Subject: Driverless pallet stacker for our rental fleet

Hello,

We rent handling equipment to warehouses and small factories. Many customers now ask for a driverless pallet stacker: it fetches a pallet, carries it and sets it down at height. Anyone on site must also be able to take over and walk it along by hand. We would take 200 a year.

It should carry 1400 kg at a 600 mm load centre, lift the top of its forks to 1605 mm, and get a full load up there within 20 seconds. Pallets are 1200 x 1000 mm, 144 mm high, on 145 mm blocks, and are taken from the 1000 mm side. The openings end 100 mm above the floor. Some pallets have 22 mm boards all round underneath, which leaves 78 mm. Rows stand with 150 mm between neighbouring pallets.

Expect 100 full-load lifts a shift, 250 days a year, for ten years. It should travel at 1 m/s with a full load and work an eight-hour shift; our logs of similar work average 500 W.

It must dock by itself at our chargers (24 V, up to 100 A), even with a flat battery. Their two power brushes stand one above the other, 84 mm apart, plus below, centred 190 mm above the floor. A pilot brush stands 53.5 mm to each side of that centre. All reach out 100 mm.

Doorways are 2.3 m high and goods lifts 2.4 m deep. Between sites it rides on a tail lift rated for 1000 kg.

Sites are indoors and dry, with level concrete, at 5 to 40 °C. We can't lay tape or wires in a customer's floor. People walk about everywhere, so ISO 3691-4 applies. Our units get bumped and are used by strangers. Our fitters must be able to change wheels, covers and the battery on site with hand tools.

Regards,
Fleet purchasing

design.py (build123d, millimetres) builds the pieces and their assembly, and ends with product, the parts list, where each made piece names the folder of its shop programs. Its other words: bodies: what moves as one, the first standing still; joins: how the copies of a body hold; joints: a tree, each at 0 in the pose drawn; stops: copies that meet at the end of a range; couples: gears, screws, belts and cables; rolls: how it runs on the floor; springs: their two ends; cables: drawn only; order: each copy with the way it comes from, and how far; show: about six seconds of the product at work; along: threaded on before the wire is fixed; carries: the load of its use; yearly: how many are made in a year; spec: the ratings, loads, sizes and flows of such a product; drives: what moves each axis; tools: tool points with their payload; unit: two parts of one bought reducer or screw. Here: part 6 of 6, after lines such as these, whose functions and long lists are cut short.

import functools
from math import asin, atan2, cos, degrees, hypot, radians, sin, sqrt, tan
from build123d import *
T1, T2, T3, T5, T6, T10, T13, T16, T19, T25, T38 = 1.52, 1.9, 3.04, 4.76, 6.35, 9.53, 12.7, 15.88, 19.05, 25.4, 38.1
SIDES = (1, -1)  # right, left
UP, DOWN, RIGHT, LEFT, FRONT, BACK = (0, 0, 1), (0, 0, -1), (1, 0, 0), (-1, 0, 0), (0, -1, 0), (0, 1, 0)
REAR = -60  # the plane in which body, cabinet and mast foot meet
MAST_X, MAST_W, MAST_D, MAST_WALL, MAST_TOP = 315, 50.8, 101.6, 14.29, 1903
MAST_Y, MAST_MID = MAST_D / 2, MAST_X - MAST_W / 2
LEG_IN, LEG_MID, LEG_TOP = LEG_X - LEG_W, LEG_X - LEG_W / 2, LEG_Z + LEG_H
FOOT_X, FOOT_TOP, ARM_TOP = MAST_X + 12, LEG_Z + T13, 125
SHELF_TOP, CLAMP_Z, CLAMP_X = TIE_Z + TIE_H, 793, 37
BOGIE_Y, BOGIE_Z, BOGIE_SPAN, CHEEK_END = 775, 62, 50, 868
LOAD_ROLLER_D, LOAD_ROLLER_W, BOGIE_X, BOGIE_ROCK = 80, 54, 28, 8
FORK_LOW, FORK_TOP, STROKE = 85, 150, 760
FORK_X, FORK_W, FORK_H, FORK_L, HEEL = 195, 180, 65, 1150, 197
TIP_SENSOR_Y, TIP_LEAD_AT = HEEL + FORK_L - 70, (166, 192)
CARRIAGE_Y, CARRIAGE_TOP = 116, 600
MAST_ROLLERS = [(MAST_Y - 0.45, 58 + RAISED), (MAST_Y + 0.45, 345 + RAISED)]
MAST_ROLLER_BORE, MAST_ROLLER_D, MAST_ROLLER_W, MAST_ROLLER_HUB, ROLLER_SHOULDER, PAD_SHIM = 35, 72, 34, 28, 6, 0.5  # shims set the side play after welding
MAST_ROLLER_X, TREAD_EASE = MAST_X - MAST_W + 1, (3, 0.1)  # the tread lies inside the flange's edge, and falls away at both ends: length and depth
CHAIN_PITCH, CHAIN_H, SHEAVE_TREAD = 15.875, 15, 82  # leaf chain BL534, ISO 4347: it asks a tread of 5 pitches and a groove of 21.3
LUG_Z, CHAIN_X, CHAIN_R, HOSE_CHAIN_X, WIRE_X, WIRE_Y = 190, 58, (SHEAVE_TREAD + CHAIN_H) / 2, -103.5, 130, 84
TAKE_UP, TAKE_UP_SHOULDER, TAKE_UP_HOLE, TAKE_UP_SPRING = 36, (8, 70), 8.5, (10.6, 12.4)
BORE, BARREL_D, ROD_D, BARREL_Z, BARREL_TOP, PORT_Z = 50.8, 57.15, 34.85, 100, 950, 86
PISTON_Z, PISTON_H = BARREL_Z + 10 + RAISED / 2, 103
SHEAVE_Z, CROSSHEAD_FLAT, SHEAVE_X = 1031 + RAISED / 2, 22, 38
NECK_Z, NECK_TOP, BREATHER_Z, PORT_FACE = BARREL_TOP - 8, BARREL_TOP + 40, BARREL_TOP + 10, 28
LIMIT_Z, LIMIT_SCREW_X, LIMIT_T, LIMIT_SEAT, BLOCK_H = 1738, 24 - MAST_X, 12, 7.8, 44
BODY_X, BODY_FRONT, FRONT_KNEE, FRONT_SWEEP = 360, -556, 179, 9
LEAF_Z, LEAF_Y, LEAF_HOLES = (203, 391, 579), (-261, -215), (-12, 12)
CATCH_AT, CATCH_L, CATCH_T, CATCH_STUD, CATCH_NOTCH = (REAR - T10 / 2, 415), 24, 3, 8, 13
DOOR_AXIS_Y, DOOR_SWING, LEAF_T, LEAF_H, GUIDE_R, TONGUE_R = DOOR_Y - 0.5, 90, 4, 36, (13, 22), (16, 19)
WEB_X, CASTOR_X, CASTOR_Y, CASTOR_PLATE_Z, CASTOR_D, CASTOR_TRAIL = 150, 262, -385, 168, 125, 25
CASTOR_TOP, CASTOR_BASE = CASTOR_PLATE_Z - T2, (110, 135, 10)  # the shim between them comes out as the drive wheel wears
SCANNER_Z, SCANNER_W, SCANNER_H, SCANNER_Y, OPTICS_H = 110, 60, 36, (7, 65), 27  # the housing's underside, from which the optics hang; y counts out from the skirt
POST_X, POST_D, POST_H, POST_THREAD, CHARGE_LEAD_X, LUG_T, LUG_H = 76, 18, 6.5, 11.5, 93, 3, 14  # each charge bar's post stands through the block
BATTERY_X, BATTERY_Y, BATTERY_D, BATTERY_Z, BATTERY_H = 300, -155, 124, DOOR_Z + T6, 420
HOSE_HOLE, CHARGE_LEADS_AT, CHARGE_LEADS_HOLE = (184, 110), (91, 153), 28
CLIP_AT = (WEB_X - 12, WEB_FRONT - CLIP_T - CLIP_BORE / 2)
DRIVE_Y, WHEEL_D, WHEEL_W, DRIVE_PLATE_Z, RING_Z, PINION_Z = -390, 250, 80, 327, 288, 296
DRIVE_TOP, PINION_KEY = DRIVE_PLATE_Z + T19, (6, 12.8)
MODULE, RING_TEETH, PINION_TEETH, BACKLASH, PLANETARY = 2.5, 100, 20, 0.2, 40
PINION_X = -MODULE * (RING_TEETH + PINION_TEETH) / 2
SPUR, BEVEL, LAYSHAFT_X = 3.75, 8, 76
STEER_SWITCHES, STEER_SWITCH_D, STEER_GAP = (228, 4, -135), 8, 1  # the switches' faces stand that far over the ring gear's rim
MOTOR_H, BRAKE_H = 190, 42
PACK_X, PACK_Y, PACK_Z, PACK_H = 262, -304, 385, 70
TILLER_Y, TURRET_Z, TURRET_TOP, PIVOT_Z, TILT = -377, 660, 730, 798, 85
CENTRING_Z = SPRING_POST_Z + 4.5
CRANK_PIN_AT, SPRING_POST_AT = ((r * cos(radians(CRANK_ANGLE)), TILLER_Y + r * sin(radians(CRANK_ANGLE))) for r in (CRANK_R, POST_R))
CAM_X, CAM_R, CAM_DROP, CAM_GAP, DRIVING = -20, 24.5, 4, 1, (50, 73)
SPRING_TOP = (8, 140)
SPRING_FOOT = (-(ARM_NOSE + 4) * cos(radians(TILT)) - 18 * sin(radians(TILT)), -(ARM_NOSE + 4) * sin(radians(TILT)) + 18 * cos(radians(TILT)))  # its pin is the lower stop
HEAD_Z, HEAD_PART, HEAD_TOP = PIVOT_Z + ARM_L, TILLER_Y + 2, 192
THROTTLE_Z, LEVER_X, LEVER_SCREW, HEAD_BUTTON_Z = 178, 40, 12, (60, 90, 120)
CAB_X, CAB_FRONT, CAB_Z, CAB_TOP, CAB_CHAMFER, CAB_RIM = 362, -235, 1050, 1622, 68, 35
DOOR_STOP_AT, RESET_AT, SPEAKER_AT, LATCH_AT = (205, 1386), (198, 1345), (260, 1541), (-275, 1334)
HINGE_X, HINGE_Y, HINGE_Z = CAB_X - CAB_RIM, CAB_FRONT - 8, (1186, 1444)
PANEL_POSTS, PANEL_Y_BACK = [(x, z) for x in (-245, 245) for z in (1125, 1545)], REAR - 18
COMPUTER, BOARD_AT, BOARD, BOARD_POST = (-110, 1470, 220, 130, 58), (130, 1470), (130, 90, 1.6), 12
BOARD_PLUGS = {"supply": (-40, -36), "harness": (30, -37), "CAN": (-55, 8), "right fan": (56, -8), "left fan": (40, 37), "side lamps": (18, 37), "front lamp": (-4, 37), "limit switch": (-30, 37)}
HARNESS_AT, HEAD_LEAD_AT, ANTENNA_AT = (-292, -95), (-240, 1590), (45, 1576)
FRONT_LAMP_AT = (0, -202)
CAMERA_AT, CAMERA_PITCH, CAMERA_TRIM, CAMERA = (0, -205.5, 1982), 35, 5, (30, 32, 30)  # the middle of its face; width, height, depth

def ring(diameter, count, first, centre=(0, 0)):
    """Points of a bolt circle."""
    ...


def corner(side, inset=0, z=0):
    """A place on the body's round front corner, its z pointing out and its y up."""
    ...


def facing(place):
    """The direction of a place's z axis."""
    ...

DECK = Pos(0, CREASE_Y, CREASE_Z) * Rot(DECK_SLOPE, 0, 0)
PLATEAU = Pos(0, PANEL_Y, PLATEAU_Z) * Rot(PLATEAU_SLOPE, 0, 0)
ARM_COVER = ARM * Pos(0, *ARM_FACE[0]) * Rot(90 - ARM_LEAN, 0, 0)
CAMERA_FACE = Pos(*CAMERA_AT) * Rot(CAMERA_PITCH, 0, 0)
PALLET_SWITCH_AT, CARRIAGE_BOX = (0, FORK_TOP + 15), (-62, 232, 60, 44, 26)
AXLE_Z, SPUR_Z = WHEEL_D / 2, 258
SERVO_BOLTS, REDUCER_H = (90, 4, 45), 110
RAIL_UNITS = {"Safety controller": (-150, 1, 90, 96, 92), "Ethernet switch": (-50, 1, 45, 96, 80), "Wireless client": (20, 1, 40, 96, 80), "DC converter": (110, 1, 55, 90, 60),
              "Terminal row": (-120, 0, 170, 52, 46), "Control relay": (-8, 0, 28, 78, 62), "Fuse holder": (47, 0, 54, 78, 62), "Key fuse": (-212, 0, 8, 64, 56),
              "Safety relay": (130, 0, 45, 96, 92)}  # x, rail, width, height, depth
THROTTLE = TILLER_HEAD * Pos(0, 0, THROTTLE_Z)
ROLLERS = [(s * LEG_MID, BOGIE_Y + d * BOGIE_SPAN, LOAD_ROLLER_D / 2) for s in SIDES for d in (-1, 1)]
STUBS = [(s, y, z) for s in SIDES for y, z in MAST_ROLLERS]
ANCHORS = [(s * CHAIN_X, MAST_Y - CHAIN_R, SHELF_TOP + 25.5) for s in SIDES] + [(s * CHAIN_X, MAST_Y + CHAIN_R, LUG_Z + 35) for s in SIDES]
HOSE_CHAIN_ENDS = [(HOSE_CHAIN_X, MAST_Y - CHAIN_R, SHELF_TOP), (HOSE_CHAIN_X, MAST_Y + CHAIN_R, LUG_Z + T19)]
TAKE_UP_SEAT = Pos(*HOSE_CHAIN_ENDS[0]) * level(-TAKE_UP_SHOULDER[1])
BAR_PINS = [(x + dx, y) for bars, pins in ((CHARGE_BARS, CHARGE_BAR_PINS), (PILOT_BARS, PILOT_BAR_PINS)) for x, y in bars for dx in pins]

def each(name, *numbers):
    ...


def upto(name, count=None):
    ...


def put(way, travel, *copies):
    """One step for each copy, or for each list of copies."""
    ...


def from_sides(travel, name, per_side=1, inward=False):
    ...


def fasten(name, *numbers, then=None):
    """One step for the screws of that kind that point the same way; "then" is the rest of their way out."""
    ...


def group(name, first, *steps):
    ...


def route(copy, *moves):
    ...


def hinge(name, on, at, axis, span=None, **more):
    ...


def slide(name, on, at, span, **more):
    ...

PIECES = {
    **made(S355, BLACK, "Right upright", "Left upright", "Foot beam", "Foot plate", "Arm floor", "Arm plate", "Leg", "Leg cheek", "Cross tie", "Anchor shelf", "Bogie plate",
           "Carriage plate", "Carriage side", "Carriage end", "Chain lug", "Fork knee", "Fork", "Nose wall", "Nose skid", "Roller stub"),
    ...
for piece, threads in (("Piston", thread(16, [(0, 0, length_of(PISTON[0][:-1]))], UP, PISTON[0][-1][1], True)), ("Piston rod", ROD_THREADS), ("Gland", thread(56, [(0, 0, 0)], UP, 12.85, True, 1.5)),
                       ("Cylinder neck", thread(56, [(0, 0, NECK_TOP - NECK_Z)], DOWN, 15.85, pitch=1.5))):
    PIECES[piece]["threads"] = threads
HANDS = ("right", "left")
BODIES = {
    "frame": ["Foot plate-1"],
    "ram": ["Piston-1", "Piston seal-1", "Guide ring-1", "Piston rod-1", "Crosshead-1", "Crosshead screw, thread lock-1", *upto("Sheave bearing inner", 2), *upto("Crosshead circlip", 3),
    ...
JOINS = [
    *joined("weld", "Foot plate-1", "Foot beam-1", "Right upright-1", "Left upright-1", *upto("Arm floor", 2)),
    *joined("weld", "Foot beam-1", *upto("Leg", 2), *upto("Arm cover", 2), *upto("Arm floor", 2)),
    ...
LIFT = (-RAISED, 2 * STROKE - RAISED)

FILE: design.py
JOINTS = [
    slide("ram", "frame", (0, MAST_Y, PISTON_Z), (LIFT[0] / 2, LIFT[1] / 2)),
    slide("lift", "frame", (0, MAST_Y, MAST_ROLLERS[0][1]), LIFT, moves="carriage"),
    *(hinge(f"{hand} sheave", "ram", (s * CHAIN_X, MAST_Y, SHEAVE_Z), RIGHT) for s, hand in zip(SIDES, HANDS)),
    hinge("hose pulley", "ram", (HOSE_CHAIN_X, MAST_Y, SHEAVE_Z), RIGHT),
    slide("take-up", "frame", (*HOSE_CHAIN_ENDS[0][:2], SHELF_TOP - T19 / 2), (0, TAKE_UP)),
    *(hinge(f"mast roller {k}", "carriage", (s * (MAST_ROLLER_X + MAST_ROLLER_W / 2), y, z), RIGHT) for k, (s, y, z) in enumerate(STUBS, 1)),
    *(hinge(f"{hand} bogie", "frame", (s * LEG_MID, BOGIE_Y, BOGIE_Z), RIGHT, (-BOGIE_ROCK, BOGIE_ROCK)) for s, hand in zip(SIDES, HANDS)),  # rocks freely under its bridge; the floor holds it level
    *(hinge(f"load roller {k + 1}", f"{HANDS[k // 2]} bogie", at, LEFT) for k, at in enumerate(ROLLERS)),
    *(hinge(f"{hand} castor", "frame", (s * CASTOR_X, CASTOR_Y, CASTOR_TOP - 12), UP) for s, hand in zip(SIDES, HANDS)),
    *(hinge(f"{hand} castor wheel", f"{hand} castor", (s * CASTOR_X, CASTOR_Y + CASTOR_TRAIL, CASTOR_D / 2), LEFT) for s, hand in zip(SIDES, HANDS)),
    hinge("steering", "frame", (0, DRIVE_Y, RING_Z + 25), UP, (-90, 90)),
    hinge("traction", "steering", (0, DRIVE_Y, AXLE_Z), LEFT, moves="drive wheel"),
    hinge("layshaft", "steering", (LAYSHAFT_X, DRIVE_Y, SPUR_Z), UP),
    hinge("traction rotor", "frame", (0, DRIVE_Y, DRIVE_TOP + MOTOR_H / 2), UP),
    hinge("pinion", "frame", (PINION_X, DRIVE_Y, DRIVE_TOP), UP),
    hinge("servo rotor", "frame", (PINION_X, DRIVE_Y, DRIVE_TOP + REDUCER_H + 60), UP),
    hinge("tiller swivel", "frame", (0, TILLER_Y, TURRET_TOP - 6), UP, (-90, 90), after={"tiller tilt": DRIVING[0]}, holds_by="hand"),  # it steers only on the cam's lobe; let go, its spring centres it
    hinge("tiller tilt", "tiller swivel", (0, TILLER_Y, PIVOT_Z), RIGHT, (0, TILT), moves="tiller", holds_by="hand"),
    hinge("throttle", "tiller", tuple(THROTTLE.position), RIGHT, (-25, 25), holds_by=["Throttle-1", "Throttle shaft-1"]),
    slide("belly button", "tiller", (0, HEAD_PART, HEAD_Z + HEAD_TOP), (-4, 0), holds_by=["Throttle-1", "Belly plunger-1"]),
    hinge("door", "frame", (HINGE_X, HINGE_Y, HINGE_Z[0]), UP, (0, 190), after={"tiller tilt": TILT, "latch": 90}, holds_by="hand"),
    hinge("latch", "door", (LATCH_AT[0], CAB_FRONT, LATCH_AT[1]), FRONT, (0, 90), holds_by=["Latch-1", "Latch spindle-1"]),
    *(hinge(f"{hand} battery door", "frame", (s * BODY_X, DOOR_AXIS_Y, LEAF_Z[1]), (0, 0, -s), (0, DOOR_SWING), after={f"{hand} catch": 90}, holds_by="hand") for s, hand in zip(SIDES, HANDS)),
    *(hinge(f"{hand} catch", "frame", (s * BODY_X, *CATCH_AT), RIGHT, (0, 90), holds_by=[f"Catch post-{k}", f"Door catch-{k}"]) for k, (s, hand) in enumerate(zip(SIDES, HANDS), 1)),
]  # the strokes of the stop buttons, push buttons, key and disconnect knob have no joints


def bogie_steps(k):
    rollers = [step for n in (2 * k + 1, 2 * k + 2) for step in group(
        f"load roller {n}", f"Load roller-{n}",
        put(RIGHT, 80, f"Roller axle-{n}", [f"Roller bearing inner-{2 * n - 1}", f"Roller bearing outer-{2 * n - 1}"]), put(LEFT, 40, [f"Roller bearing inner-{2 * n}", f"Roller bearing outer-{2 * n}"]))]
    return rollers + group(f"boss {k + 1}", f"Bogie boss-{k + 1}", put(RIGHT, 30, f"Bogie bush-{2 * k + 1}"), put(LEFT, 30, f"Bogie bush-{2 * k + 2}")) + group(
        f"bogie {k + 1}", f"Bogie plate-{2 * k + 2}", put(RIGHT, 30, f"@boss {k + 1}", f"Bogie tie-{k + 1}", *(f"@load roller {n}" for n in (2 * k + 1, 2 * k + 2)), f"Bogie plate-{2 * k + 1}"),
        fasten("Bogie screw, thread lock", 2 * k + 2, 2 * k + 1))


def on_stubs(name, *more):
    return [step for k, (s, _, _) in enumerate(STUBS, 1) for step in put((s, 0, 0), 70, [f"{n}-{k}" for n in (name, *more)])]


ORDER = [
    *group("mast", "Foot plate-1", put(FRONT, 60, "Foot beam-1"), put(UP, 150, ["Right upright-1", "Left upright-1"]), from_sides(60, "Arm web"),
           from_sides(120, "Arm floor"), from_sides(120, "Leg"), put(BACK, 700, upto("Arm plate", 2)), put(UP, 100, upto("Arm cover", 2)),
           from_sides(40, "Foot gusset"), put(BACK, 60, upto("Leg cheek", 4), upto("Leg nose", 2)), put(UP, 20, upto("Leg bridge", 2)),
           put(FRONT, 60, upto("Standoff", 6), "Cross tie-1"), put(BACK, 130, "Cylinder saddle-1", "Anchor shelf-1")),
    *put(UP, 10, "@mast"),
    *bogie_steps(0), *bogie_steps(1), *put(DOWN, 100, ["@bogie 1", "@bogie 2"]), *from_sides(110, "Bogie pin"), *put(DOWN, 25, upto("Bogie set screw, thread lock", 4)),
    *put(UP, 100, each("Anchor nut", 1, 3)), *put(UP, 120, upto("Lift chain", 2)), *put(DOWN, 60, each("Anchor nut", 2, 4)), *put(RIGHT, 30, each("Anchor split pin", 1, 2)),

    *put(UP, 60, "Energy chain-1"), *put(DOWN, 60, "Take-up spring-1", "Take-up spacer-1"), *put(DOWN, 90, "Take-up screw, thread lock-1"), *put(UP, 80, "Height encoder-1"), *fasten("Height encoder screw, thread lock"),
    *group("barrel", "Cylinder barrel-1", put(DOWN, 30, "Cylinder base-1"), put(UP, 30, "Cylinder neck-1")),
    *group("piston", "Piston-1", put(DOWN, 30, "Piston seal-1"), [{"put": ["Guide ring-1"], "in_place": "opened"}], put(UP, 40, "Piston rod-1")),
    *group("cylinder", "@barrel", put(UP, 900, "@piston"), put(UP, 80, "Gland-1", "Wiper-1"), put(FRONT, 30, ["Hose-burst valve-1", "Breather-1"])),
    *route("@cylinder", (0, 0, 12), (0, 150, 0)), *put(BACK, 130, "Cylinder clamp-1"), *fasten("Clamp screw, thread lock"),
    *group("carriage frame", "Carriage plate-1", put(FRONT, 120, upto("Carriage side", 2), "Chain lug-1", "Limit flag-1"), from_sides(40, "Carriage end"), put(BACK, 100, upto("Fork knee", 4)), put(BACK, 1250, upto("Fork", 2)),
           put(BACK, 160, upto("Nose wall", 4)), put(DOWN, 50, upto("Nose skid", 2)), on_stubs("Roller stub")),
    *group("carriage", "@carriage frame", on_stubs("Mast roller inner", "Mast roller outer"), on_stubs("Stub circlip"), on_stubs("Pad shim"), on_stubs("Thrust pad"),
           put(UP, 100, each("Anchor nut", 5, 7)), put(UP, 120, upto("Chain anchor", 2)), put(DOWN, 60, each("Anchor nut", 6, 8)), put(RIGHT, 30, each("Anchor split pin", 3, 4)), put(UP, 60, "Energy chain end-1"), fasten("Hose chain screw"),
           put(UP, 20, upto("Fork grommet", 2)), route(upto("Tip sensor", 2), (0, -125, 0), (0, 0, -80)), fasten("Tip sensor screw"), put(BACK, 60, ["Pallet switch-1", "Carriage box-1"]), fasten("Carriage box screw")),
    *put(UP, 1850, "@carriage"),
    *(step for k, s in enumerate(SIDES, 1) for step in group(f"sheave {k}", f"Sheave-{k}", put((s, 0, 0), 40, [f"Sheave bearing inner-{k}", f"Sheave bearing outer-{k}"], f"Sheave circlip-{k}"))),
    *group("crosshead", "Crosshead-1", put(RIGHT, 50, "@sheave 1", "Crosshead circlip-1"), put(LEFT, 100, "@sheave 2", "Crosshead circlip-2", "Hose pulley-1", "Crosshead circlip-3")),
    *put(UP, 900, "@crosshead"), *fasten("Crosshead screw, thread lock"), *put(UP, 60, upto("Chain guard spacer", 2)), *put(UP, 90, "Chain guard-1"), *fasten("Chain guard screw, thread lock"),
    *group("top tie", "Top plate-1", put(DOWN, 50, ["Top bar-1", "Ram stop-1"])), *put(UP, 120, "@top tie", upto("Top pad", 2)), *fasten("Top plate screw"),
    *put(BACK, 40, "Limit switch-1"), *fasten("Limit switch screw"), *put(FRONT, 30, "Cable comb-1"), *fasten("Cable comb screw"),
    *from_sides(40, "Lamp bracket"), *fasten("Lamp bracket screw, thread lock"),
    *(step for k in (1, 2) for step in route([f"Warning lamp-{k}", f"Lamp lens-{k}"], (0, 0, -16), (SIDES[k - 1] * 80, 0, 0))), *put(UP, 14, upto("Lamp nut", 2)),
    *group("body", "Bulkhead-1", put(FRONT, 60, upto("Web", 2)), put(BACK, 60, "Battery floor-1", "Rear wall-1"), put(UP, 30, "Lid bearer-1"), put(FRONT, 40, upto("Deck bearer", 2)), from_sides(60, "Castor plate"),
           put(FRONT, 520, "Skirt-1"), put(UP, 90, upto("Hood lug", 2)), put(DOWN, 30, upto("Weld tab", 6), upto("Jacking pad", 2)), *(put(facing(corner(s)), 20, f"Scanner seat-{k}") for k, s in enumerate(SIDES, 1))),
    *group("body with grommets", "@body", put(BACK, 20, [*upto("Bulkhead grommet", 2), "Hose grommet-1", *upto("Rear wall grommet", 2)]), put(FRONT, 20, "Skirt grommet-1")),
    *put(FRONT, 100, "@body with grommets"), *fasten("Mount bolt, thread lock", 1, 2, 3, 4, then=(0, 0, -120)), *fasten("Mount bolt, thread lock", 5, 6, then=(0, 0, 120)),
    *route("Heat plate-1", (0, -60, 0), (0, 0, -30), (0, -270, 0)), *fasten("Heat plate screw"),
    *put(DOWN, 200, upto("Castor shim", 2), *([f"Castor {part}-{k}" for part in ("top", "fork", "wheel")] for k in (1, 2))), *fasten("Castor screw, thread lock"),
    *group("gearbox", ["Gearbox-1", "Gearbox input-1", "Gearbox layshaft-1", "Gearbox output-1"], put(LEFT, 160, "Drive wheel-1"), fasten("Wheel bolt, thread lock"),
           put(UP, 50, "Ring gear-1", ["Slewing ring inner-1", "Slewing ring outer-1"]), fasten("Ring gear screw, thread lock")),
    *group("steering gear", "Drive plate-1", put(DOWN, 20, "Pilot ring-1"), put(UP, 80, ["Steering reducer-1", "Reducer output-1", "Reducer input-1"]), fasten("Reducer screw"), put(DOWN, 40, "Pinion-1", "End washer-1"), fasten("End screw, thread lock")),
    *group("drive", "@gearbox", put(UP, 60, "@steering gear"), fasten("Slewing screw, thread lock"), put(UP, 40, upto("Steering switch", 3))),
    *put(UP, 760, "@drive"), *fasten("Drive plate screw"),
    *group("power pack", "Pump manifold-1", put(DOWN, 40, "Oil tank-1"), fasten("Tank screw"), put(UP, 20, "Pump motor-1"), fasten("Pack flange screw, thread lock"), put(FRONT, 40, "Lowering valve-1")),
    *route("@power pack", (0, 0, 15), (0, -330, 0)), *fasten("Pack screw"),
    *put(FRONT, 330, ["Traction controller-1", "Pump controller-1", "Steering drive-1", *upto("Main contactor", 2), "Charge contactor-1", "Main fuse-1", "Junction box-1", "Horn-1"]), *fasten("Controller screw, thread lock"), *fasten("Switchgear screw, thread lock"),
    *route("Slack chain switch-1", (-20, 0, 0), (0, -250, 0)),
    *put(UP, 450, ["Traction motor-1", "Traction rotor-1"]), *fasten("Motor screw"), *put(UP, 200, ["Brake-1", "Brake disc-1"]), *fasten("Brake screw"),
    *put(UP, 170, ["Traction encoder-1", "Traction encoder disc-1"]), *fasten("Encoder screw"), *put(UP, 320, ["Steering servo-1", "Servo rotor-1"]), *fasten("Servo screw"),
    *group("bracket", "Turret bracket-1", put(DOWN, 20, "Spring post-1")), *group("turret bracket", "@bracket", put(DOWN, 80, "Emergency disconnect-1"), put(UP, 70, "Panel nut-1")),
    *put(UP, 200, "@turret bracket"), *fasten("Turret bracket screw", then=(0, -300, 0)),
    *put(RIGHT, 720, upto("Battery slide", 2)), *fasten("Slide screw, nylon patch"), *put(UP, 20, upto("Battery spacer", 4)),
    *route("Battery-1", (0, 0, 1), (720, 0, 0)), *fasten("Battery screw, thread lock"),
    *(step for k in range(6) for step in route([f"Guide leaf-{k + 1}", f"Tongue leaf-{k + 1}"], (0, 30, 0), (SIDES[k // 3] * 60, 0, 0))),
    *from_sides(20, "Battery door"), *fasten("Leaf screw, thread lock"),
    *(step for k, s in enumerate(SIDES, 1) for step in put((s, 0, 0), 25, [f"Catch post-{k}", f"Door catch-{k}"])),
    *group("charger", "Charging block-1", put(FRONT, 30, upto("Charge bar", 2) + upto("Pilot bar", 2)), put(BACK, 30, upto("Bar spring washer", len(BAR_PINS))), fasten("Bar screw"),
           put(BACK, 30, upto("Cable lug", 2), upto("Lug washer", 2)), fasten("Lug screw")),
    *put(FRONT, 60, upto("Lead clip", 2)), *fasten("Lead clip screw, thread lock"), *put(FRONT, 60, "@charger", upto("Charger washer", 4)), *fasten("Charger screw, thread lock"),
    *group("bumper", "Bumper plate-1", [{"put": ["Safety edge-1"], "in_place": "wound"}]),  # the rubber profile is bent round the plate and pushed onto its edge
    *put(DOWN, 80, "@bumper"), *fasten("Bumper screw"),
    *(step for k, s in enumerate(SIDES, 1) for step in (*group(f"scanner bracket {k}", f"Scanner bracket-{k}", put(DOWN, 10, f"Scanner guard-{k}")), *put(facing(corner(s)), 80, f"@scanner bracket {k}"))), *fasten("Scanner bracket screw, thread lock"),
    *(step for k, s in enumerate(SIDES, 1) for step in put(facing(corner(s)), 80, f"Safety scanner-{k}")), *fasten("Scanner screw, thread lock"),
    *group("panel", "Mounting panel-1", put(BACK, 20, upto("Board post", 4)), put(FRONT, 60, [*upto("DIN rail", 2), "Navigation computer-1", "IO board-1"]), fasten("Rail screw, thread lock"), fasten("Board screw, thread lock"),
           put(FRONT, 60, [f"{name}-1" for name in RAIL_UNITS])),
    *group("cabinet back", "Cabinet back-1", put(BACK, 30, [*upto("Panel post", 4), "Head lead grommet-1", "Antenna-1"]), put(FRONT, 30, "Antenna nut-1", "@panel"), fasten("Panel screw, thread lock")),
    *put(FRONT, 60, "@cabinet back"), *fasten("Mount bolt, thread lock", 7, 8, 9, 10),
    *group("cabinet front", "Cabinet frame-1", put(BACK, 20, "Door seat-1")),
    *group("cabinet shell", "Cabinet wrap-1", from_sides(45, "Fan stud", 2), put(DOWN, 20, "Cabinet floor-1"), put(FRONT, 20, "@cabinet front"), put(BACK, 20, upto("Cabinet tab", 6))),
    *group("door", "Cabinet door-1", put(FRONT, 60, upto("Speaker stud", 2), ["Touchscreen-1", "Screen glass-1"], ["Latch-1", "Latch spindle-1"], ["Emergency stop button-1", "Push button-4"],
                                         *([f"Hinge frame leaf-{k}", f"Hinge door leaf-{k}"] for k in (1, 2))),
           fasten("Door fitting screw"), fasten("Hinge screw, thread lock"), put(BACK, 50, ["Panel nut-4", "Button nut-4", "Loudspeaker-1"], upto("Speaker nut", 2))),
    *group("cabinet", "@cabinet shell", put(DOWN, 20, "Harness grommet-1"),
           put(FRONT, 60, "Door seal-1", "@door"), fasten("Frame hinge screw, thread lock", then=(0, 200, 0)), put(BACK, 200, "Latch cam-1"), fasten("Cam screw, thread lock", then=(0, 200, 0)),
           *(route(f"Fan-{k}", (-s * 40, 0, 0), (0, 160, 0)) + route(each("Fan nut", 2 * k - 1, 2 * k), (-s * 15, 0, 0), (0, 160, 0)) for k, s in enumerate(SIDES, 1)),
           *(put((s, 0, 0), 60, f"Emergency stop button-{k + 2}") + route(f"Panel nut-{k + 5}", (-s * 45, 0, 0), (0, 160, 0)) for k, s in enumerate(SIDES))),
    *put(FRONT, 200, "@cabinet"), *fasten("Cabinet screw, thread lock"),
    *group("clevis", "Tiller spindle-1", put(UP, 40, "Swivel plate-1", "Swivel boss-1", "Clevis back-1", upto("Clevis cheek", 2))),
    *group("arm", "Tiller arm-1", put(FRONT, 60, "Tilt cam-1"), put(RIGHT, 80, "Tiller hub-1"), put(FRONT, 60, upto("Arm rail", 2)), put(UP, 40, "Tiller tang-1")),
    *group("tiller head", "Tiller head back-1", put(BACK, 30, upto("Push button", 3)), put(FRONT, 30, upto("Button nut", 3), ["Throttle-1", "Throttle shaft-1", "Belly plunger-1"])),
    *group("tiller", "Turret-1", put(DOWN, 30, ["Turret bearing inner-1", "Turret bearing outer-1"]), put(UP, 30, ["Turret bearing inner-2", "Turret bearing outer-2"], upto("Turret stop pin", 2)),
           put(UP, 120, "@clevis"), put(DOWN, 40, "Spindle circlip-1", ["Tiller angle sensor-1", "Angle sensor ring-1"]), fasten("Angle sensor screw"), put(BACK, 30, "Tilt switch-1")),
    *group("belly button", "Belly button-1", put(DOWN, 20, "Belly insert-1")),
    *group("tiller arm", "@arm", from_sides(30, "Tiller bush"), put(FRONT, 40, upto("Grip", 2)), fasten("Grip screw, thread lock"), put(BACK, 50, "@tiller head"), put(FRONT, 50, "Tiller head front-1"),
           fasten("Tiller head screw"), from_sides(40, "Butterfly lever"), put(BACK, 20, upto("Lever insert", 2), upto("Lever set screw", 2)), put(UP, 30, "@belly button")),
    *put(UP, 130, "@tiller"), *fasten("Turret screw"),
    *group("crank", "Centring crank-1", put(DOWN, 20, "Crank pin-1")), *route("@crank", (0, 0, -9), (0, -200, 0)), *route("Crank circlip-1", (0, 0, -4), (0, -200, 0)), *route("Centring spring-1", (0, 0, -14), (0, -200, 0)),
    *put(UP, 80, "@tiller arm"), *put(RIGHT, 110, "Tiller pin-1"), *put(FRONT, 25, "Tiller circlip-1"), *route(each("Spring spacer", 3, 4), (0, 0, -100), (0, -80, 0)), *put(FRONT, 80, each("Spring spacer", 1, 2), "Gas spring-1"), *put(RIGHT, 110, ["Spring foot pin-1", "Spring top pin-1"]),
    *put(facing(ARM_COVER), 30, "Tiller cover-1"), *fasten("Tiller cover screw, thread lock"),
    *group("head base", "Head base-1", put(UP, 40, upto("Head lug", 2))),
    *group("lidar", "Levelling plate-1", put(UP, 30, "Navigation lidar-1"), fasten("Lidar screw, thread lock", 1, 2)),
    *group("camera", "Camera bracket-1", put(RIGHT, 30, "Camera-1"), fasten("Camera screw", 1, 2)),
    *group("head", "@head base", put(UP, 30, upto("Lidar spacer", 3), "@camera"), fasten("Camera screw", 3, 4), put(DOWN, 30, ["Warning lamp-3", "Lamp lens-3"]), put(UP, 20, "Lamp nut-3"),
           put(UP, 60, "@lidar"), fasten("Lidar screw, thread lock", 3, 4, 5)),
    *put(FRONT, 120, "@head"), *fasten("Head base screw, thread lock"),
    *group("head cover", "Head shell-1", put(BACK, 20, "Head wall-1"), put(UP, 20, "Head roof-1")), *put(UP, 220, "@head cover"), *fasten("Head shell screw, thread lock"),
    *group("hood", "Hood-1", from_sides(30, "Hood block", inward=True)), *route("@hood", (0, 0, 90), (0, -300, 0)), *fasten("Hood screw, nylon patch"), *fasten("Hood block screw, nylon patch"),
    *group("deck", "Deck-1", put(facing(PLATEAU), 60, ["Key switch-1", "Battery gauge-1"]), put([-v for v in facing(PLATEAU)], 50, each("Panel nut", 2, 3))),
    *route("@deck", (0, 0, 125), (0, -330, 0)), *put(UP, 30, "Disconnect knob-1"), *put(UP, 160, "Battery lid-1", each("Cover washer", 5, 6)), *put(facing(DECK), 20, upto("Cover washer", 4)), *fasten("Cover screw", 1, 2, 3, 4), *fasten("Cover screw", 5, 6, then=(0, -400, 200)),
    *put(BACK, 1200, "Pallet-1"), *(step for k in range(3) for step in put(UP, 1000, each("Carton", *range(12 * k + 1, 12 * k + 13)))),
]


def cable(d, finish, *corners):
    """Straight runs with bends of 3.3 diameters; a name among the corners is the body that the following ones lie on."""
    body, spots = "frame", []
    for corner_or_body in corners:
        if isinstance(corner_or_body, str):
            body = corner_or_body
        else:
            spots.append((body, Vector(*corner_or_body)))
    through = []
    for k, (body, here) in enumerate(spots):
        ways = [(b[1] - a[1]).normalized() for a, b in zip(spots[max(k - 1, 0):k + 1], spots[max(k, 1):k + 2])]
        cut = BEND_RATIO * d * tan(radians(ways[0].get_angle(ways[-1])) / 2)
        for way, side in zip(ways, (-1, 1)) if cut > 0.1 else [(ways[0], 0)]:
            through.append([body, [round(v, 1) for v in here + way * side * cut], [round(v, 3) for v in way]])
    return {"d": d, "finish": finish, "through": through}


def over_sheave(d, finish, x, start, end, anchor="frame"):
    """The moving part of a chain: from its fixed fall over the crosshead to the carriage."""
    arc = [["ram", [x, MAST_Y - CHAIN_R * cos(radians(a)), SHEAVE_Z + CHAIN_R * sin(radians(a))], [0, sin(radians(a)), cos(radians(a))]] for a in range(0, 181, 45)]
    return {"d": d, "finish": finish, "through": [[anchor, [x, MAST_Y - CHAIN_R, start], list(UP)], *arc, ["carriage", [x, MAST_Y + CHAIN_R, end], list(DOWN)]]}


def from_plug(name, out=-114):
    """Where a lead leaves the IO board."""
    x, z = (a + b for a, b in zip(BOARD_AT, BOARD_PLUGS[name]))
    return [(x, PANEL_Y_BACK - BOARD_POST - BOARD[2], z), (x, out, z)]


def up_the_mast(dx, dz, y0, x):
    """Out through the cabinet's back and onto the left upright."""
    return [(HEAD_LEAD_AT[0] + dx, y, HEAD_LEAD_AT[1] + dz) for y in (y0, -24 + dx)] + [(x, -5, 1650 + 4 * dz)]


def into_head(x, z):
    """Up the upright and along the top bar."""
    return [(x, -5, 1810), (x, -44.5, 1850), (x, -44.5, z), (-150, -44.5, z)]


def through_clips(dx, dy, *heights):
    """Up the right web's front edge, at that place in the clips' loop."""
    return [(CLIP_AT[0] + dx, CLIP_AT[1] + dy, z) for z in heights]


def to_door(d, x, z, start, *end):
    """A lead from inside the cabinet, with a hanging loop at the hinges that pays out as the door opens."""
    fixed, moving = DOOR_LOOP_Y
    return cable(d, LEAD, *start, (x, fixed, z), (x, fixed, z - DOOR_LOOP), "door", (x, moving, z - DOOR_LOOP), (x, moving, z), *end)


BEND_RATIO, PLUS, MINUS, LEAD, PHASE = 3.3, "red rubber", "black rubber", "black rubber", "orange rubber"
PLUG_Z = BATTERY_Z + BATTERY_H + 22
DOOR_LOOP, DOOR_LOOP_Y = 70, (-130, -190)  # the depth of the door leads' loops, and their two falls
# Rails: 24 V power, 200 A: battery, emergency disconnect, main fuse 200 A, two main contactors in series, busbars of the junction box, three controllers; 25 mm2.
#   24 V control, 20 A: control fuse, junction box, harness (4 mm2), terminal row, control relay 30 A, fuse holders: 15 A for the DC converter, which takes 11 A at most,
#     5 A for safety controller, scanners and contactor coils, 5 A for the controllers' logic, brake and valve; both go out again through the terminal row.
#   24 V key, 2 A, live ahead of the relay: terminal row, key fuse, terminal row, harness, the key switch's supply contact, harness, terminal row, the relay's coil (0.1 A), minus.
#   24 V steadied, 10 A: DC converter, for computer, IO board, screen, lidar, camera and network. Its minus is tied to the battery's at the terminal row, as the ground of the CAN bus.
#   5 V, 0.2 A each: from the traction controller for the throttle and the encoder's first channel, from the steering drive for the tiller angle sensor.
#   24 V charge, 100 A: charge bars, charging contactor, charge fuse 125 A, battery side of the main fuse. The bars are dead until the docked charger puts its own 24 V on the right pilot bar,
#     which feeds the contactor's coil directly (0.4 A, back by the minus bar): a flat or switched-off truck charges too. Off the dock, a hand charger plugs into the battery's own socket.
# Traction motor (three phases of 16 mm2), throttle (analogue input), brake (low side) and the encoder's first channel: traction controller.
# Steering servo with its encoder (one hybrid cable) and tiller angle sensor (SSI input): steering drive.
# Pump motor (both studs, by PWM), lowering valve and slack chain switch: pump controller, which shuts the valve when the forks land and the pressure falls under 6 bar (the empty carriage gives 15).
# One CANopen line, with the computer as its master: IO board (120 ohm), computer, terminal row, a twisted pair in the harness, junction box with BMS and the three controllers, height encoder (120 ohm).
#   Set-points go down it, odometry, steering angle and fork height come back, and the IO board sends the limit switch to the pump controller.
# Three stop buttons, safety edge, both scanners and the reset button: safety controller, which takes the speed from the encoder's second channel to choose the scanners' fields.
#   Its safety relay drops each main contactor by a contact of its own and cuts the supply of brake and valve; both mirror contacts are read back before a restart.
# The key switch's two mode contacts, tilt switch, belly switch, tiller buttons, steering switches and tip sensors: 24 V inputs of the safety controller. One mode contact is shut in each mode; both or neither stop the truck.
#   Manual: the tiller commands, and off the cam's lobe there is no drive or steering and the brake is set. The computer's set-points are refused.
#   Automatic: the computer commands with the tiller upright, under the scanners' fields. The throttle is dead, and a tiller that is pulled down onto the lobe stops the truck. A change of mode needs the reset button.
# Limit switch, pallet switch and the charging contactor's auxiliary contact: inputs of the IO board. Lamps, fans, horn and the left pilot bar (it tells the charger to stop): its outputs. Loudspeaker
# Plugs, most lugs and the ties that bundle the leads every 200 mm are not drawn
CABLES = [
    *(over_sheave(CHAIN_H, "steel", s * CHAIN_X, ANCHORS[0][2] + 173, ANCHORS[2][2] + 50) for s in SIDES),
    over_sheave(16, "#8c8c8c plastic", HOSE_CHAIN_X, SHELF_TOP + 190, LUG_Z + T19 + 40, "take-up"),
    cable(14, "black rubber", (HOSE_HOLE[0], -295, PACK_Z), (HOSE_HOLE[0], -295, HOSE_HOLE[1]), (HOSE_HOLE[0], -170, HOSE_HOLE[1]), (0, -150, PORT_Z), (0, MAST_Y - PORT_FACE - 30, PORT_Z)),  # hydraulic hose
    # Power
    cable(10, PLUS, (139, -130, PLUG_Z), (139, -130, 674), (139, -310, 674)),
    cable(10, PLUS, (158, -310, 628), (158, -274, 628)),
    cable(10, PLUS, (135, -260, 610), (135, -260, 592)), cable(10, PLUS, (135, -260, 526), (135, -260, 508)),
    cable(10, PLUS, (109, -265, 490), (51, -265, 490)),
    cable(10, MINUS, (122, -130, PLUG_Z), (122, -130, 675), (122, -292, 675), (40, -270, 560), (40, -270, 515)),
    *(cable(10, colour, (-51, -265, z), (-221, -265, z)) for colour, z in ((PLUS, 402), (MINUS, 416))),
    *(cable(10, colour, (-51, y, 450), (-186, y, 450), (-186, y, 520), (-221, y, 520)) for colour, y in ((PLUS, -260), (MINUS, -274))),
    *(cable(8, colour, (-51, -268, z), (-106.5, -268, z)) for colour, z in ((PLUS, 488), (MINUS, 502))),
    *(cable(9, PHASE, (-221, -299, 562 + 12 * k), (-170, -299, 562 + 12 * k), (-98 + 11 * k, -334, 562 + 12 * k), (-98 + 11 * k, -334, 518)) for k in range(3)),
    *(cable(10, colour, (-262, -306.4, 440 + dz), (-262, -490, 440 + dz), (150, -490, 440 + dz), (262, -465, 576 + dz), (262, PACK_Y - 72, 576 + dz)) for colour, dz in ((PLUS, 9), (MINUS, -9))),
    cable(10, PHASE, (-155, -268, 635), (-155, -268, 670), (-150, -390, 670), (-150, -390, 604)),
    cable(8, PLUS, (CHARGE_LEAD_X, -561.3, 148), (CHARGE_LEAD_X, -530, 148), *through_clips(4.2, -2, 200, 400), (135, -420, 400), (135, -288, 400)),
    cable(8, MINUS, (CHARGE_LEAD_X, -561.3, 232), (CHARGE_LEAD_X, -531, 232), *through_clips(-4.2, -2, 275, 388), (110, -460, 390), (110, -330, 390), (100, -275, 395), (51, -270, 395)),
    cable(8, PLUS, (161, -262, 410), (194, -262, 410), (194, -262, 628), (166, -262, 628)),
    # Signals in the body
    cable(5, LEAD, (0, -326.5, 560), (0, -300, 560), (0, -300, 500), (0, -282, 500)),  # brake
    cable(6, LEAD, (-221, -299, 602), (-110, -305, 602), (-36, -305, 545), (-36, -305, 490), (-36, -282, 490)),  # throttle and brake output
    cable(5, LEAD, (-221, -299, 612), (-100, -305, 612), (-50, -340, 587), (-21.2, -368.8, 587)), cable(5, LEAD, (14, -363.5, 587), (14, -301, 587), (14, -301, 490), (14, -282, 490)),  # the encoder's two channels
    cable(5, LEAD, (-299, -306.4, 400), (-299, -503, 400), (240, -503, 420), (240, -422, 420)),  # lowering valve
    cable(4, LEAD, (164, -350, 420), (120, -350, 420), (100, -330, 420), (100, -284, 420), (76, -276, 420), (51, -276, 420)),  # slack chain switch
    cable(5, LEAD, (-51, -265, 432), (-221, -265, 432)), cable(5, LEAD, (-173.5, -280, 545), (-221, -280, 545)), cable(5, LEAD, (-51, -264, 478), (-106.5, -264, 478)),  # CAN
    cable(5, LEAD, (109, -265, 475), (51, -265, 475)), cable(5, LEAD, (109, -265, 540), (76, -265, 540), (76, -265, 505), (51, -265, 505)), cable(5, LEAD, (109, -265, 412), (51, -265, 412)),  # contactors' coils and contacts
    cable(6, LEAD, (104, -256, 628), (83, -256, 628), (83, -256, 505), (51, -256, 505)),  # control fuse
    cable(5, LEAD, (130, -118, PLUG_Z), (130, -118, 662), (130, -286, 662), (92, -280, 560), (28, -254, 548), (28, -254, 515)),  # BMS
    # Key switch and gauge plug in, and their loops let the deck lift off
    cable(5, LEAD, (88, -340.2, 685.3), (88, -336, 640), (92, -336, 545), (92, -460, 545), (130, -460, 545), (130, -305, 545), (34, -305, 545), (34, -305, 505), (34, -282, 505)),
    cable(3, LEAD, (82, -340.2, 685.3), (82, -336, 640), (86, -342, 538), (86, -466, 538), (136, -466, 538), (136, -299, 538), (42, -299, 538), (42, -299, 500), (42, -282, 500)),  # mode contacts
    cable(5, LEAD, (-120, -341, 691.2), (-120, -338, 655), (-100, -465, 635), (-55, -465, 645), (-55, -305, 662), (-6, -282, 645), (-6, -276, 515)),
    cable(5, LEAD, (-24.4, -352.6, 647), (-50, -327, 640), (-122, -320, 622), (-122, -280.4, 622)),  # tiller angle sensor
    cable(5, LEAD, (-243, -262, 297), (-176, -262, 364), (-40, -262, 364), (-40, -262, 385)),  # horn
    *(cable(4, LEAD, (x, y, 372), (x, y, z), (x * 1.2, -400, z), (x * 1.1, -295, z), (x / 2, -296, z + 20), (x / 2, -282, z + 20)) for (x, y), z in zip(ring(*STEER_SWITCHES, (0, DRIVE_Y))[:2], (425, 405))),
    cable(4, LEAD, (80.6, -309.4, 372), (80.6, -309.4, 440), (74, -270, 440), (51, -270, 440)),  # steering switches
    *(cable(6, LEAD, *(tuple(corner(s, inset, SCANNER_Z + SCANNER_H - 4.5).position) for inset in (-SCANNER_Y[0], 22)),
            (s * 349, -440, 156), (s * 349, -275, 156), (x, -252, 175), (x, -252, 352), (s * 24, -252, 352), (s * 24, -252, 385)) for s, x in zip(SIDES, (176, -212))),  # scanners
    cable(4, LEAD, (40, -621, 55), (40, -580, 50), (128, -540, 50), (142, -520, 140), *through_clips(4.3, 5.3, 200, 366), (142, -460, 366), (142, -340, 352), (120, -268, 352), (8, -268, 352), (8, -268, 385)),  # safety edge
    cable(4, LEAD, (79.7, -573, 190), (94, -573, 190), (94, -571, 159), (94, -535, 159), *through_clips(0, 6, 210, 376), (126, -460, 378), (124, -288, 378)),  # right pilot bar to the contactor's coil
    cable(4, LEAD, (-27.3, -573, 190), (-10, -573, 190), (10, -564, 190), (86, -564, 190), (86, -568, 157), (86, -535, 157), *through_clips(-4.3, 5.3, 216, 335), (96, -516, 390), (96, -516, 460), (96, -300, 460), (75, -275, 460), (51, -275, 460)),  # left pilot bar
    cable(6, LEAD, "tiller", (0, -377, 1133), (0, -377, 1005), (8, -380, 968), (12, -383, 925), (16, -358, 885), (16, -358, 840), "tiller swivel", (12, -360, 776), (0, -379, 762), (0, -379, 700),
          "frame", (0, -379, 599.5), (-6, -320, 599.5), (8, -268, 570), (8, -268, 515)),  # tiller
    *(cable(2, LEAD, "tiller", (x / 2, HEAD_PART + 15, HEAD_Z + z), (x, y, HEAD_Z + z), (x, y, 1133)) for z, (x, y) in zip(HEAD_BUTTON_Z, ((-9, -380), (9, -373), (-9, -373)))),  # its buttons
    cable(3, LEAD, "tiller swivel", (CAM_X, -330.5, PIVOT_Z), (CAM_X, -318, PIVOT_Z), (0, -318, 764), (0, -352, 764), (-3.8, -376, 764), (-3.8, -376, 700),
          "frame", (-3.8, -376, 608), (-25, -372, 608), (-25, -300, 608), (-16, -262, 575), (-16, -262, 515)),  # tilt switch
    # Mast and carriage
    cable(14, LEAD, (-34, -268, 515), (-34, -268, 555), (-134, -305, 698), (-134, -190, 698), (-245, -135, 686), (-245, -28, 686), (-255, -32, 860), (*HARNESS_AT, 990), (*HARNESS_AT, 1115), (-165, -110, 1092), (-165, -110, 1154)),
    cable(5, LEAD, (WIRE_X, 6, 85), (WIRE_X, -28, 85), (WIRE_X, -28, 690), (-121, -28, 690), (-121, -275, 690), (-82, -254, 640), (-82, -254, 540), (-44, -254, 540), (-44, -254, 515)),  # height encoder
    cable(6, LEAD, "take-up", (HOSE_CHAIN_X - 13, 0, 850), (-140, 0, 850), (-140, 0, 800), "frame", (-200, 0, 770), (-200, 0, 704), (-140, 0, 704), (-122, -40, 704), (-122, -284, 704), (-24, -284, 560), (-24, -278, 515)),  # energy chain, with a bow for the take-up
    {"d": 1, "finish": "steel", "through": [["frame", [WIRE_X, WIRE_Y, FOOT_TOP + 22], list(UP)], ["carriage", [WIRE_X, WIRE_Y, LUG_Z], list(UP)]]},  # draw wire
    cable(5, LEAD, "carriage", (HOSE_CHAIN_X - 13, MAST_Y + CHAIN_R, 230), (-140, MAST_Y + CHAIN_R, 230), (-135, 90, 290), (-62, 150, 295), (-62, 150, 254)),
    cable(4, LEAD, "carriage", (-46, 152, 232), (-26, 152, 232), (-26, 152, 124), (0, 101, 124), (0, 101, PALLET_SWITCH_AT[1]), (0, CARRIAGE_Y + 1, PALLET_SWITCH_AT[1])),
    *(cable(4, LEAD, "carriage", (-62 + s * 8, 143, 210), (-62 + s * 8, 143, TIP_LEAD_AT[1]), (s * (FORK_X - 12), 143, TIP_LEAD_AT[1]), (s * FORK_X, TIP_LEAD_AT[0], 178),
            (s * FORK_X, TIP_LEAD_AT[0], 124), (s * FORK_X, 230, 136), (s * FORK_X, TIP_SENSOR_Y - 14, 136)) for s in SIDES),
    # Head: lidar, camera, lamps and limit switch
    cable(6, LEAD, (-60, -118, 1535), (-60, -118, 1595), *up_the_mast(-3.3, 5, -118, -284), *into_head(-284, 1898), (-80, -124, 1925), (-80, -124, 1995), (-38, -124, 1995)),
    cable(6, LEAD, (-90, -104, 1535), (-90, -104, 1595), *up_the_mast(3.3, 5, -104, -276), *into_head(-276, 1891), (-100, -130, 1900), *(tuple((CAMERA_FACE * Pos(0, CAMERA[2] / 2, -CAMERA[1] / 2 - out)).position) for out in (80, 0))),
    cable(4, LEAD, *from_plug("front lamp", -110), (126, -110, 1587), (90, -96, 1587), *up_the_mast(5.2, -3, -96, -261), (-267, -5, 1720), *into_head(-267, 1884.5), (-120, -160, 1886), (-40, -205, 1912), (*FRONT_LAMP_AT, 1908), (*FRONT_LAMP_AT, 1890)),
    cable(4, LEAD, *from_plug("side lamps", -126), (148, -126, 1580), *up_the_mast(0, -6, -126, -293), (-293, -5, 1815), (-331, -5, 1840), (-331, MAST_Y - 23, 1840)),
    cable(4, LEAD, (-331, MAST_Y - 23, 1850), (-331, -5, 1850), (-300, -17, 1895), (300, -17, 1895), (331, -5, 1850), (331, MAST_Y - 23, 1850)),
    cable(4, LEAD, *from_plug("limit switch", -136), (100, -136, 1587), *up_the_mast(-5.2, -3, -136, -302), (-320, -5, 1690), (-320, MAST_D + 7, 1680), (-302, MAST_D + 7, 1700), (-302, MAST_D + 7, LIMIT_Z - 22)),
    # Cabinet
    cable(6, PLUS, (-35, -105, 1180), (-22, -105, 1180)), cable(6, PLUS, (6, -105, 1180), (20, -105, 1180)), cable(6, PLUS, (50, -105, 1219), (50, -105, 1248), (105, -105, 1248), (105, -105, 1280)),
    cable(3, PLUS, (-188, -100, 1206), (-188, -100, 1230), (-212, -100, 1230), (-212, -100, 1212)), cable(3, PLUS, (-212, -100, 1148), (-212, -100, 1130), (-188, -100, 1130), (-188, -100, 1154)),  # key fuse, in and out
    cable(3, LEAD, (-42, -92, 1154), (-42, -92, 1126), (-8, -92, 1126), (-8, -92, 1141)),  # the relay's coil
    cable(5, LEAD, (47, -92, 1141), (47, -92, 1112), (-54, -92, 1112), (-54, -92, 1154)),  # both 5 A fuses
    cable(6, LEAD, (-206, -105, 1430), (-240, -105, 1430), (-240, -105, 1244), (-172, -105, 1244), (-172, -105, 1206)),  # CAN from the computer to the harness
    cable(6, MINUS, (-40, -95, 1206), (-40, -95, 1258), (122, -95, 1258), (122, -95, 1280)),
    cable(8, LEAD, (-150, -105, 1206), (-150, -105, 1277)), cable(6, LEAD, (-120, -125, 1277), (-120, -125, 1252), (125, -125, 1252), (125, -125, 1228)),
    cable(6, LEAD, (-70, -105, 1154), (-70, -105, 1120), (130, -105, 1110), (130, -105, 1132)),
    cable(5, LEAD, (82.5, -105, 1325), (40, -105, 1325)), cable(5, LEAD, (0, -105, 1325), (-27.5, -105, 1325)), cable(5, LEAD, (-72.5, -105, 1325), (-105, -105, 1325)),
    cable(3, LEAD, (28, -95, 1373), (28, -95, 1385), (ANTENNA_AT[0], -90, 1420), (ANTENNA_AT[0], -90, ANTENNA_AT[1]), (ANTENNA_AT[0], REAR - 12, ANTENNA_AT[1])),  # antenna
    cable(6, LEAD, (-50, -110, 1373), (-50, -110, 1405)), cable(6, LEAD, (95, -115, 1370), (95, -115, 1392), (25, -115, 1392), (25, -115, 1440), (-14, -115, 1440)),
    cable(6, LEAD, *from_plug("supply", -130), (110, -104, 1400), (120, -100, 1370)), cable(5, LEAD, *from_plug("CAN"), (-14, -114, 1478)),
    cable(6, LEAD, *from_plug("harness", -116), (215, -105, 1400), (215, -95, 1095), (-100, -95, 1095), (-100, -95, 1154)),
    cable(4, LEAD, *from_plug("right fan"), (345, -152, 1462), (345, -152, 1417)), cable(4, LEAD, *from_plug("left fan", -152), (-345, -152, 1507), (-345, -152, 1417)),
    cable(5, LEAD, (-135, -140, 1277), (-135, -140, 1254), (270, -166, 1254), (320, -166, 1254)), cable(5, LEAD, (-180, -140, 1277), (-180, -140, 1254), (-270, -166, 1254), (-320, -166, 1254)),  # side stop buttons
    to_door(5, 295, 1386, [(-165, -130, 1373), (-165, -150, 1388), (200, -150, 1386)], (245, -172, 1386), (205, -165, 1386), (205, -193, 1386)),
    to_door(4, 285, 1345, [(152.5, -120, 1200), (235, -120, 1200), (235, -120, 1345)], (198, -190, 1345), (198, -221, 1345)),
    to_door(7, 305, 1430, [(-14, -128, 1470), (200, -128, 1470)], (220, -205, 1430), (118, -210, 1430)),
    to_door(4, 305, 1541, [(-14, -120, 1525), (60, -145, 1525)], (260, -180, 1541), (260, -206, 1541)),
]

product = {
    "name": "Autonomous pallet stacker (AGV forklift)",
    "yearly": 200,
    "pieces": PIECES,
    "bodies": BODIES,
    "joins": JOINS,
    "joints": JOINTS,
    "stops": [{"joint": "ram", "at": LIFT[0] / 2, "between": ["Piston-1", "Cylinder base-1"]}, {"joint": "ram", "at": LIFT[1] / 2, "between": ["Piston-1", "Gland-1"]},
              {"joint": "lift", "at": LIFT[0], "between": ["Carriage side-1", "Foot plate-1"]},
              *({"joint": f"{hand} bogie", "at": d * BOGIE_ROCK, "between": [f"Bogie plate-{2 * k}", f"Leg bridge-{k}"]} for k, hand in enumerate(HANDS, 1) for d in SIDES),
              {"joint": "take-up", "at": 0, "between": ["Energy chain-1", "Anchor shelf-1"]}, {"joint": "take-up", "at": TAKE_UP, "between": ["Take-up spacer-1", "Anchor shelf-1"]},
              {"joint": "tiller swivel", "at": -90, "between": ["Swivel plate-1", "Turret stop pin-1"]}, {"joint": "tiller swivel", "at": 90, "between": ["Swivel plate-1", "Turret stop pin-2"]},
              {"joint": "tiller tilt", "at": 0, "between": ["Tiller arm-1", "Clevis back-1"]}, {"joint": "tiller tilt", "at": TILT, "between": ["Tiller arm-1", "Spring foot pin-1"]},
              {"joint": "door", "at": 0, "between": ["Cabinet door-1", "Door seal-1"]},
              *({"joint": f"{hand} battery door", "at": 0, "between": [f"Battery door-{k}", "Rear wall-1"]} for k, hand in enumerate(HANDS, 1))],
    "couples": [{"follows": "lift", "drive": "ram", "ratio": 2, "cable": True},
                {"follows": "pinion", "drive": "steering", "ratio": -RING_TEETH / PINION_TEETH, "between": ["Pinion-1", "Ring gear-1"]},
                {"follows": "servo rotor", "drive": "pinion", "ratio": PLANETARY, "between": ["Reducer input-1", "Reducer output-1"], "unit": True},
                {"follows": "layshaft", "drive": "traction", "ratio": BEVEL, "between": ["Gearbox layshaft-1", "Gearbox output-1"], "unit": True},
                {"follows": "traction rotor", "drive": "layshaft", "ratio": -SPUR, "between": ["Gearbox input-1", "Gearbox layshaft-1"], "unit": True}],  # steering adds its own angle to the rotor's
    "springs": [{"copy": "Gas spring-1", "from": ["tiller swivel", [0, TILLER_Y + SPRING_FOOT[0], PIVOT_Z + SPRING_FOOT[1]]], "to": ["tiller", [0, TILLER_Y + SPRING_TOP[0], PIVOT_Z + SPRING_TOP[1]]]},
                {"copy": "Take-up spring-1", "from": ["take-up", list(TAKE_UP_SEAT.position)], "to": ["frame", [*HOSE_CHAIN_ENDS[0][:2], SHELF_TOP - T19]]},
                {"copy": "Centring spring-1", "from": ["tiller swivel", [*CRANK_PIN_AT, CENTRING_Z]], "to": ["frame", [*SPRING_POST_AT, CENTRING_Z]]}],
    "rolls": {"along": list(BACK), "driven_by": "traction",
              "wheels": [["traction", "Drive wheel-1"], *([f"load roller {k}", f"Load roller-{k}"] for k in range(1, 5)), *([f"{hand} castor wheel", f"Castor wheel-{k}"] for k, hand in enumerate(HANDS, 1))]},
    "drives": [{"joint": "ram", "by": ["Cylinder barrel-1", "Piston rod-1"], "rated": 32400, "peak": 36400, "speed": 57, "brake": True},
               {"joint": "steering", "by": ["Steering servo-1", "Servo rotor-1"], "rated": 430, "peak": 600, "speed": 90},
               {"joint": "traction", "by": ["Traction motor-1", "Traction rotor-1"], "rated": 130, "peak": 400, "speed": 688, "brake": True, "with": "steering"}],
    "tools": [{"on": "Fork-1", "at": [0, HEEL + 600, FORK_TOP], "payload_kg": 1400}],
    "carries": [{"on": ["Fork-1", "Fork-2"], "newtons": 13734}],
    "cables": CABLES,
    "order": ORDER,
    "show": [{"move": {"traction": 360}, "seconds": 1.2}, {"move": {"ram": LIFT[1] / 2}, "seconds": 1.6}, {"move": {"ram": 0}, "seconds": 1.2},
             {"move": {"tiller tilt": 60}, "seconds": 0.6}, {"move": {"tiller swivel": 50, "steering": 50}, "seconds": 0.7}, {"move": {"tiller swivel": 0, "steering": 0}, "seconds": 0.6},
             {"move": {"traction": 0, "tiller tilt": 0}, "seconds": 1.2}],
    "spec": {"grams": 780000, "volts": 24, "watts": 500, "run_hours": 8,
             "loads": [{"in": "Cylinder barrel-1", "bar": 180}],
             "flows": [{"of": "oil", "bar": 180, "in": [0, MAST_Y - 56, PORT_Z], "out": [0, MAST_Y, BARREL_Z + 20], "bore": 6}]},
}
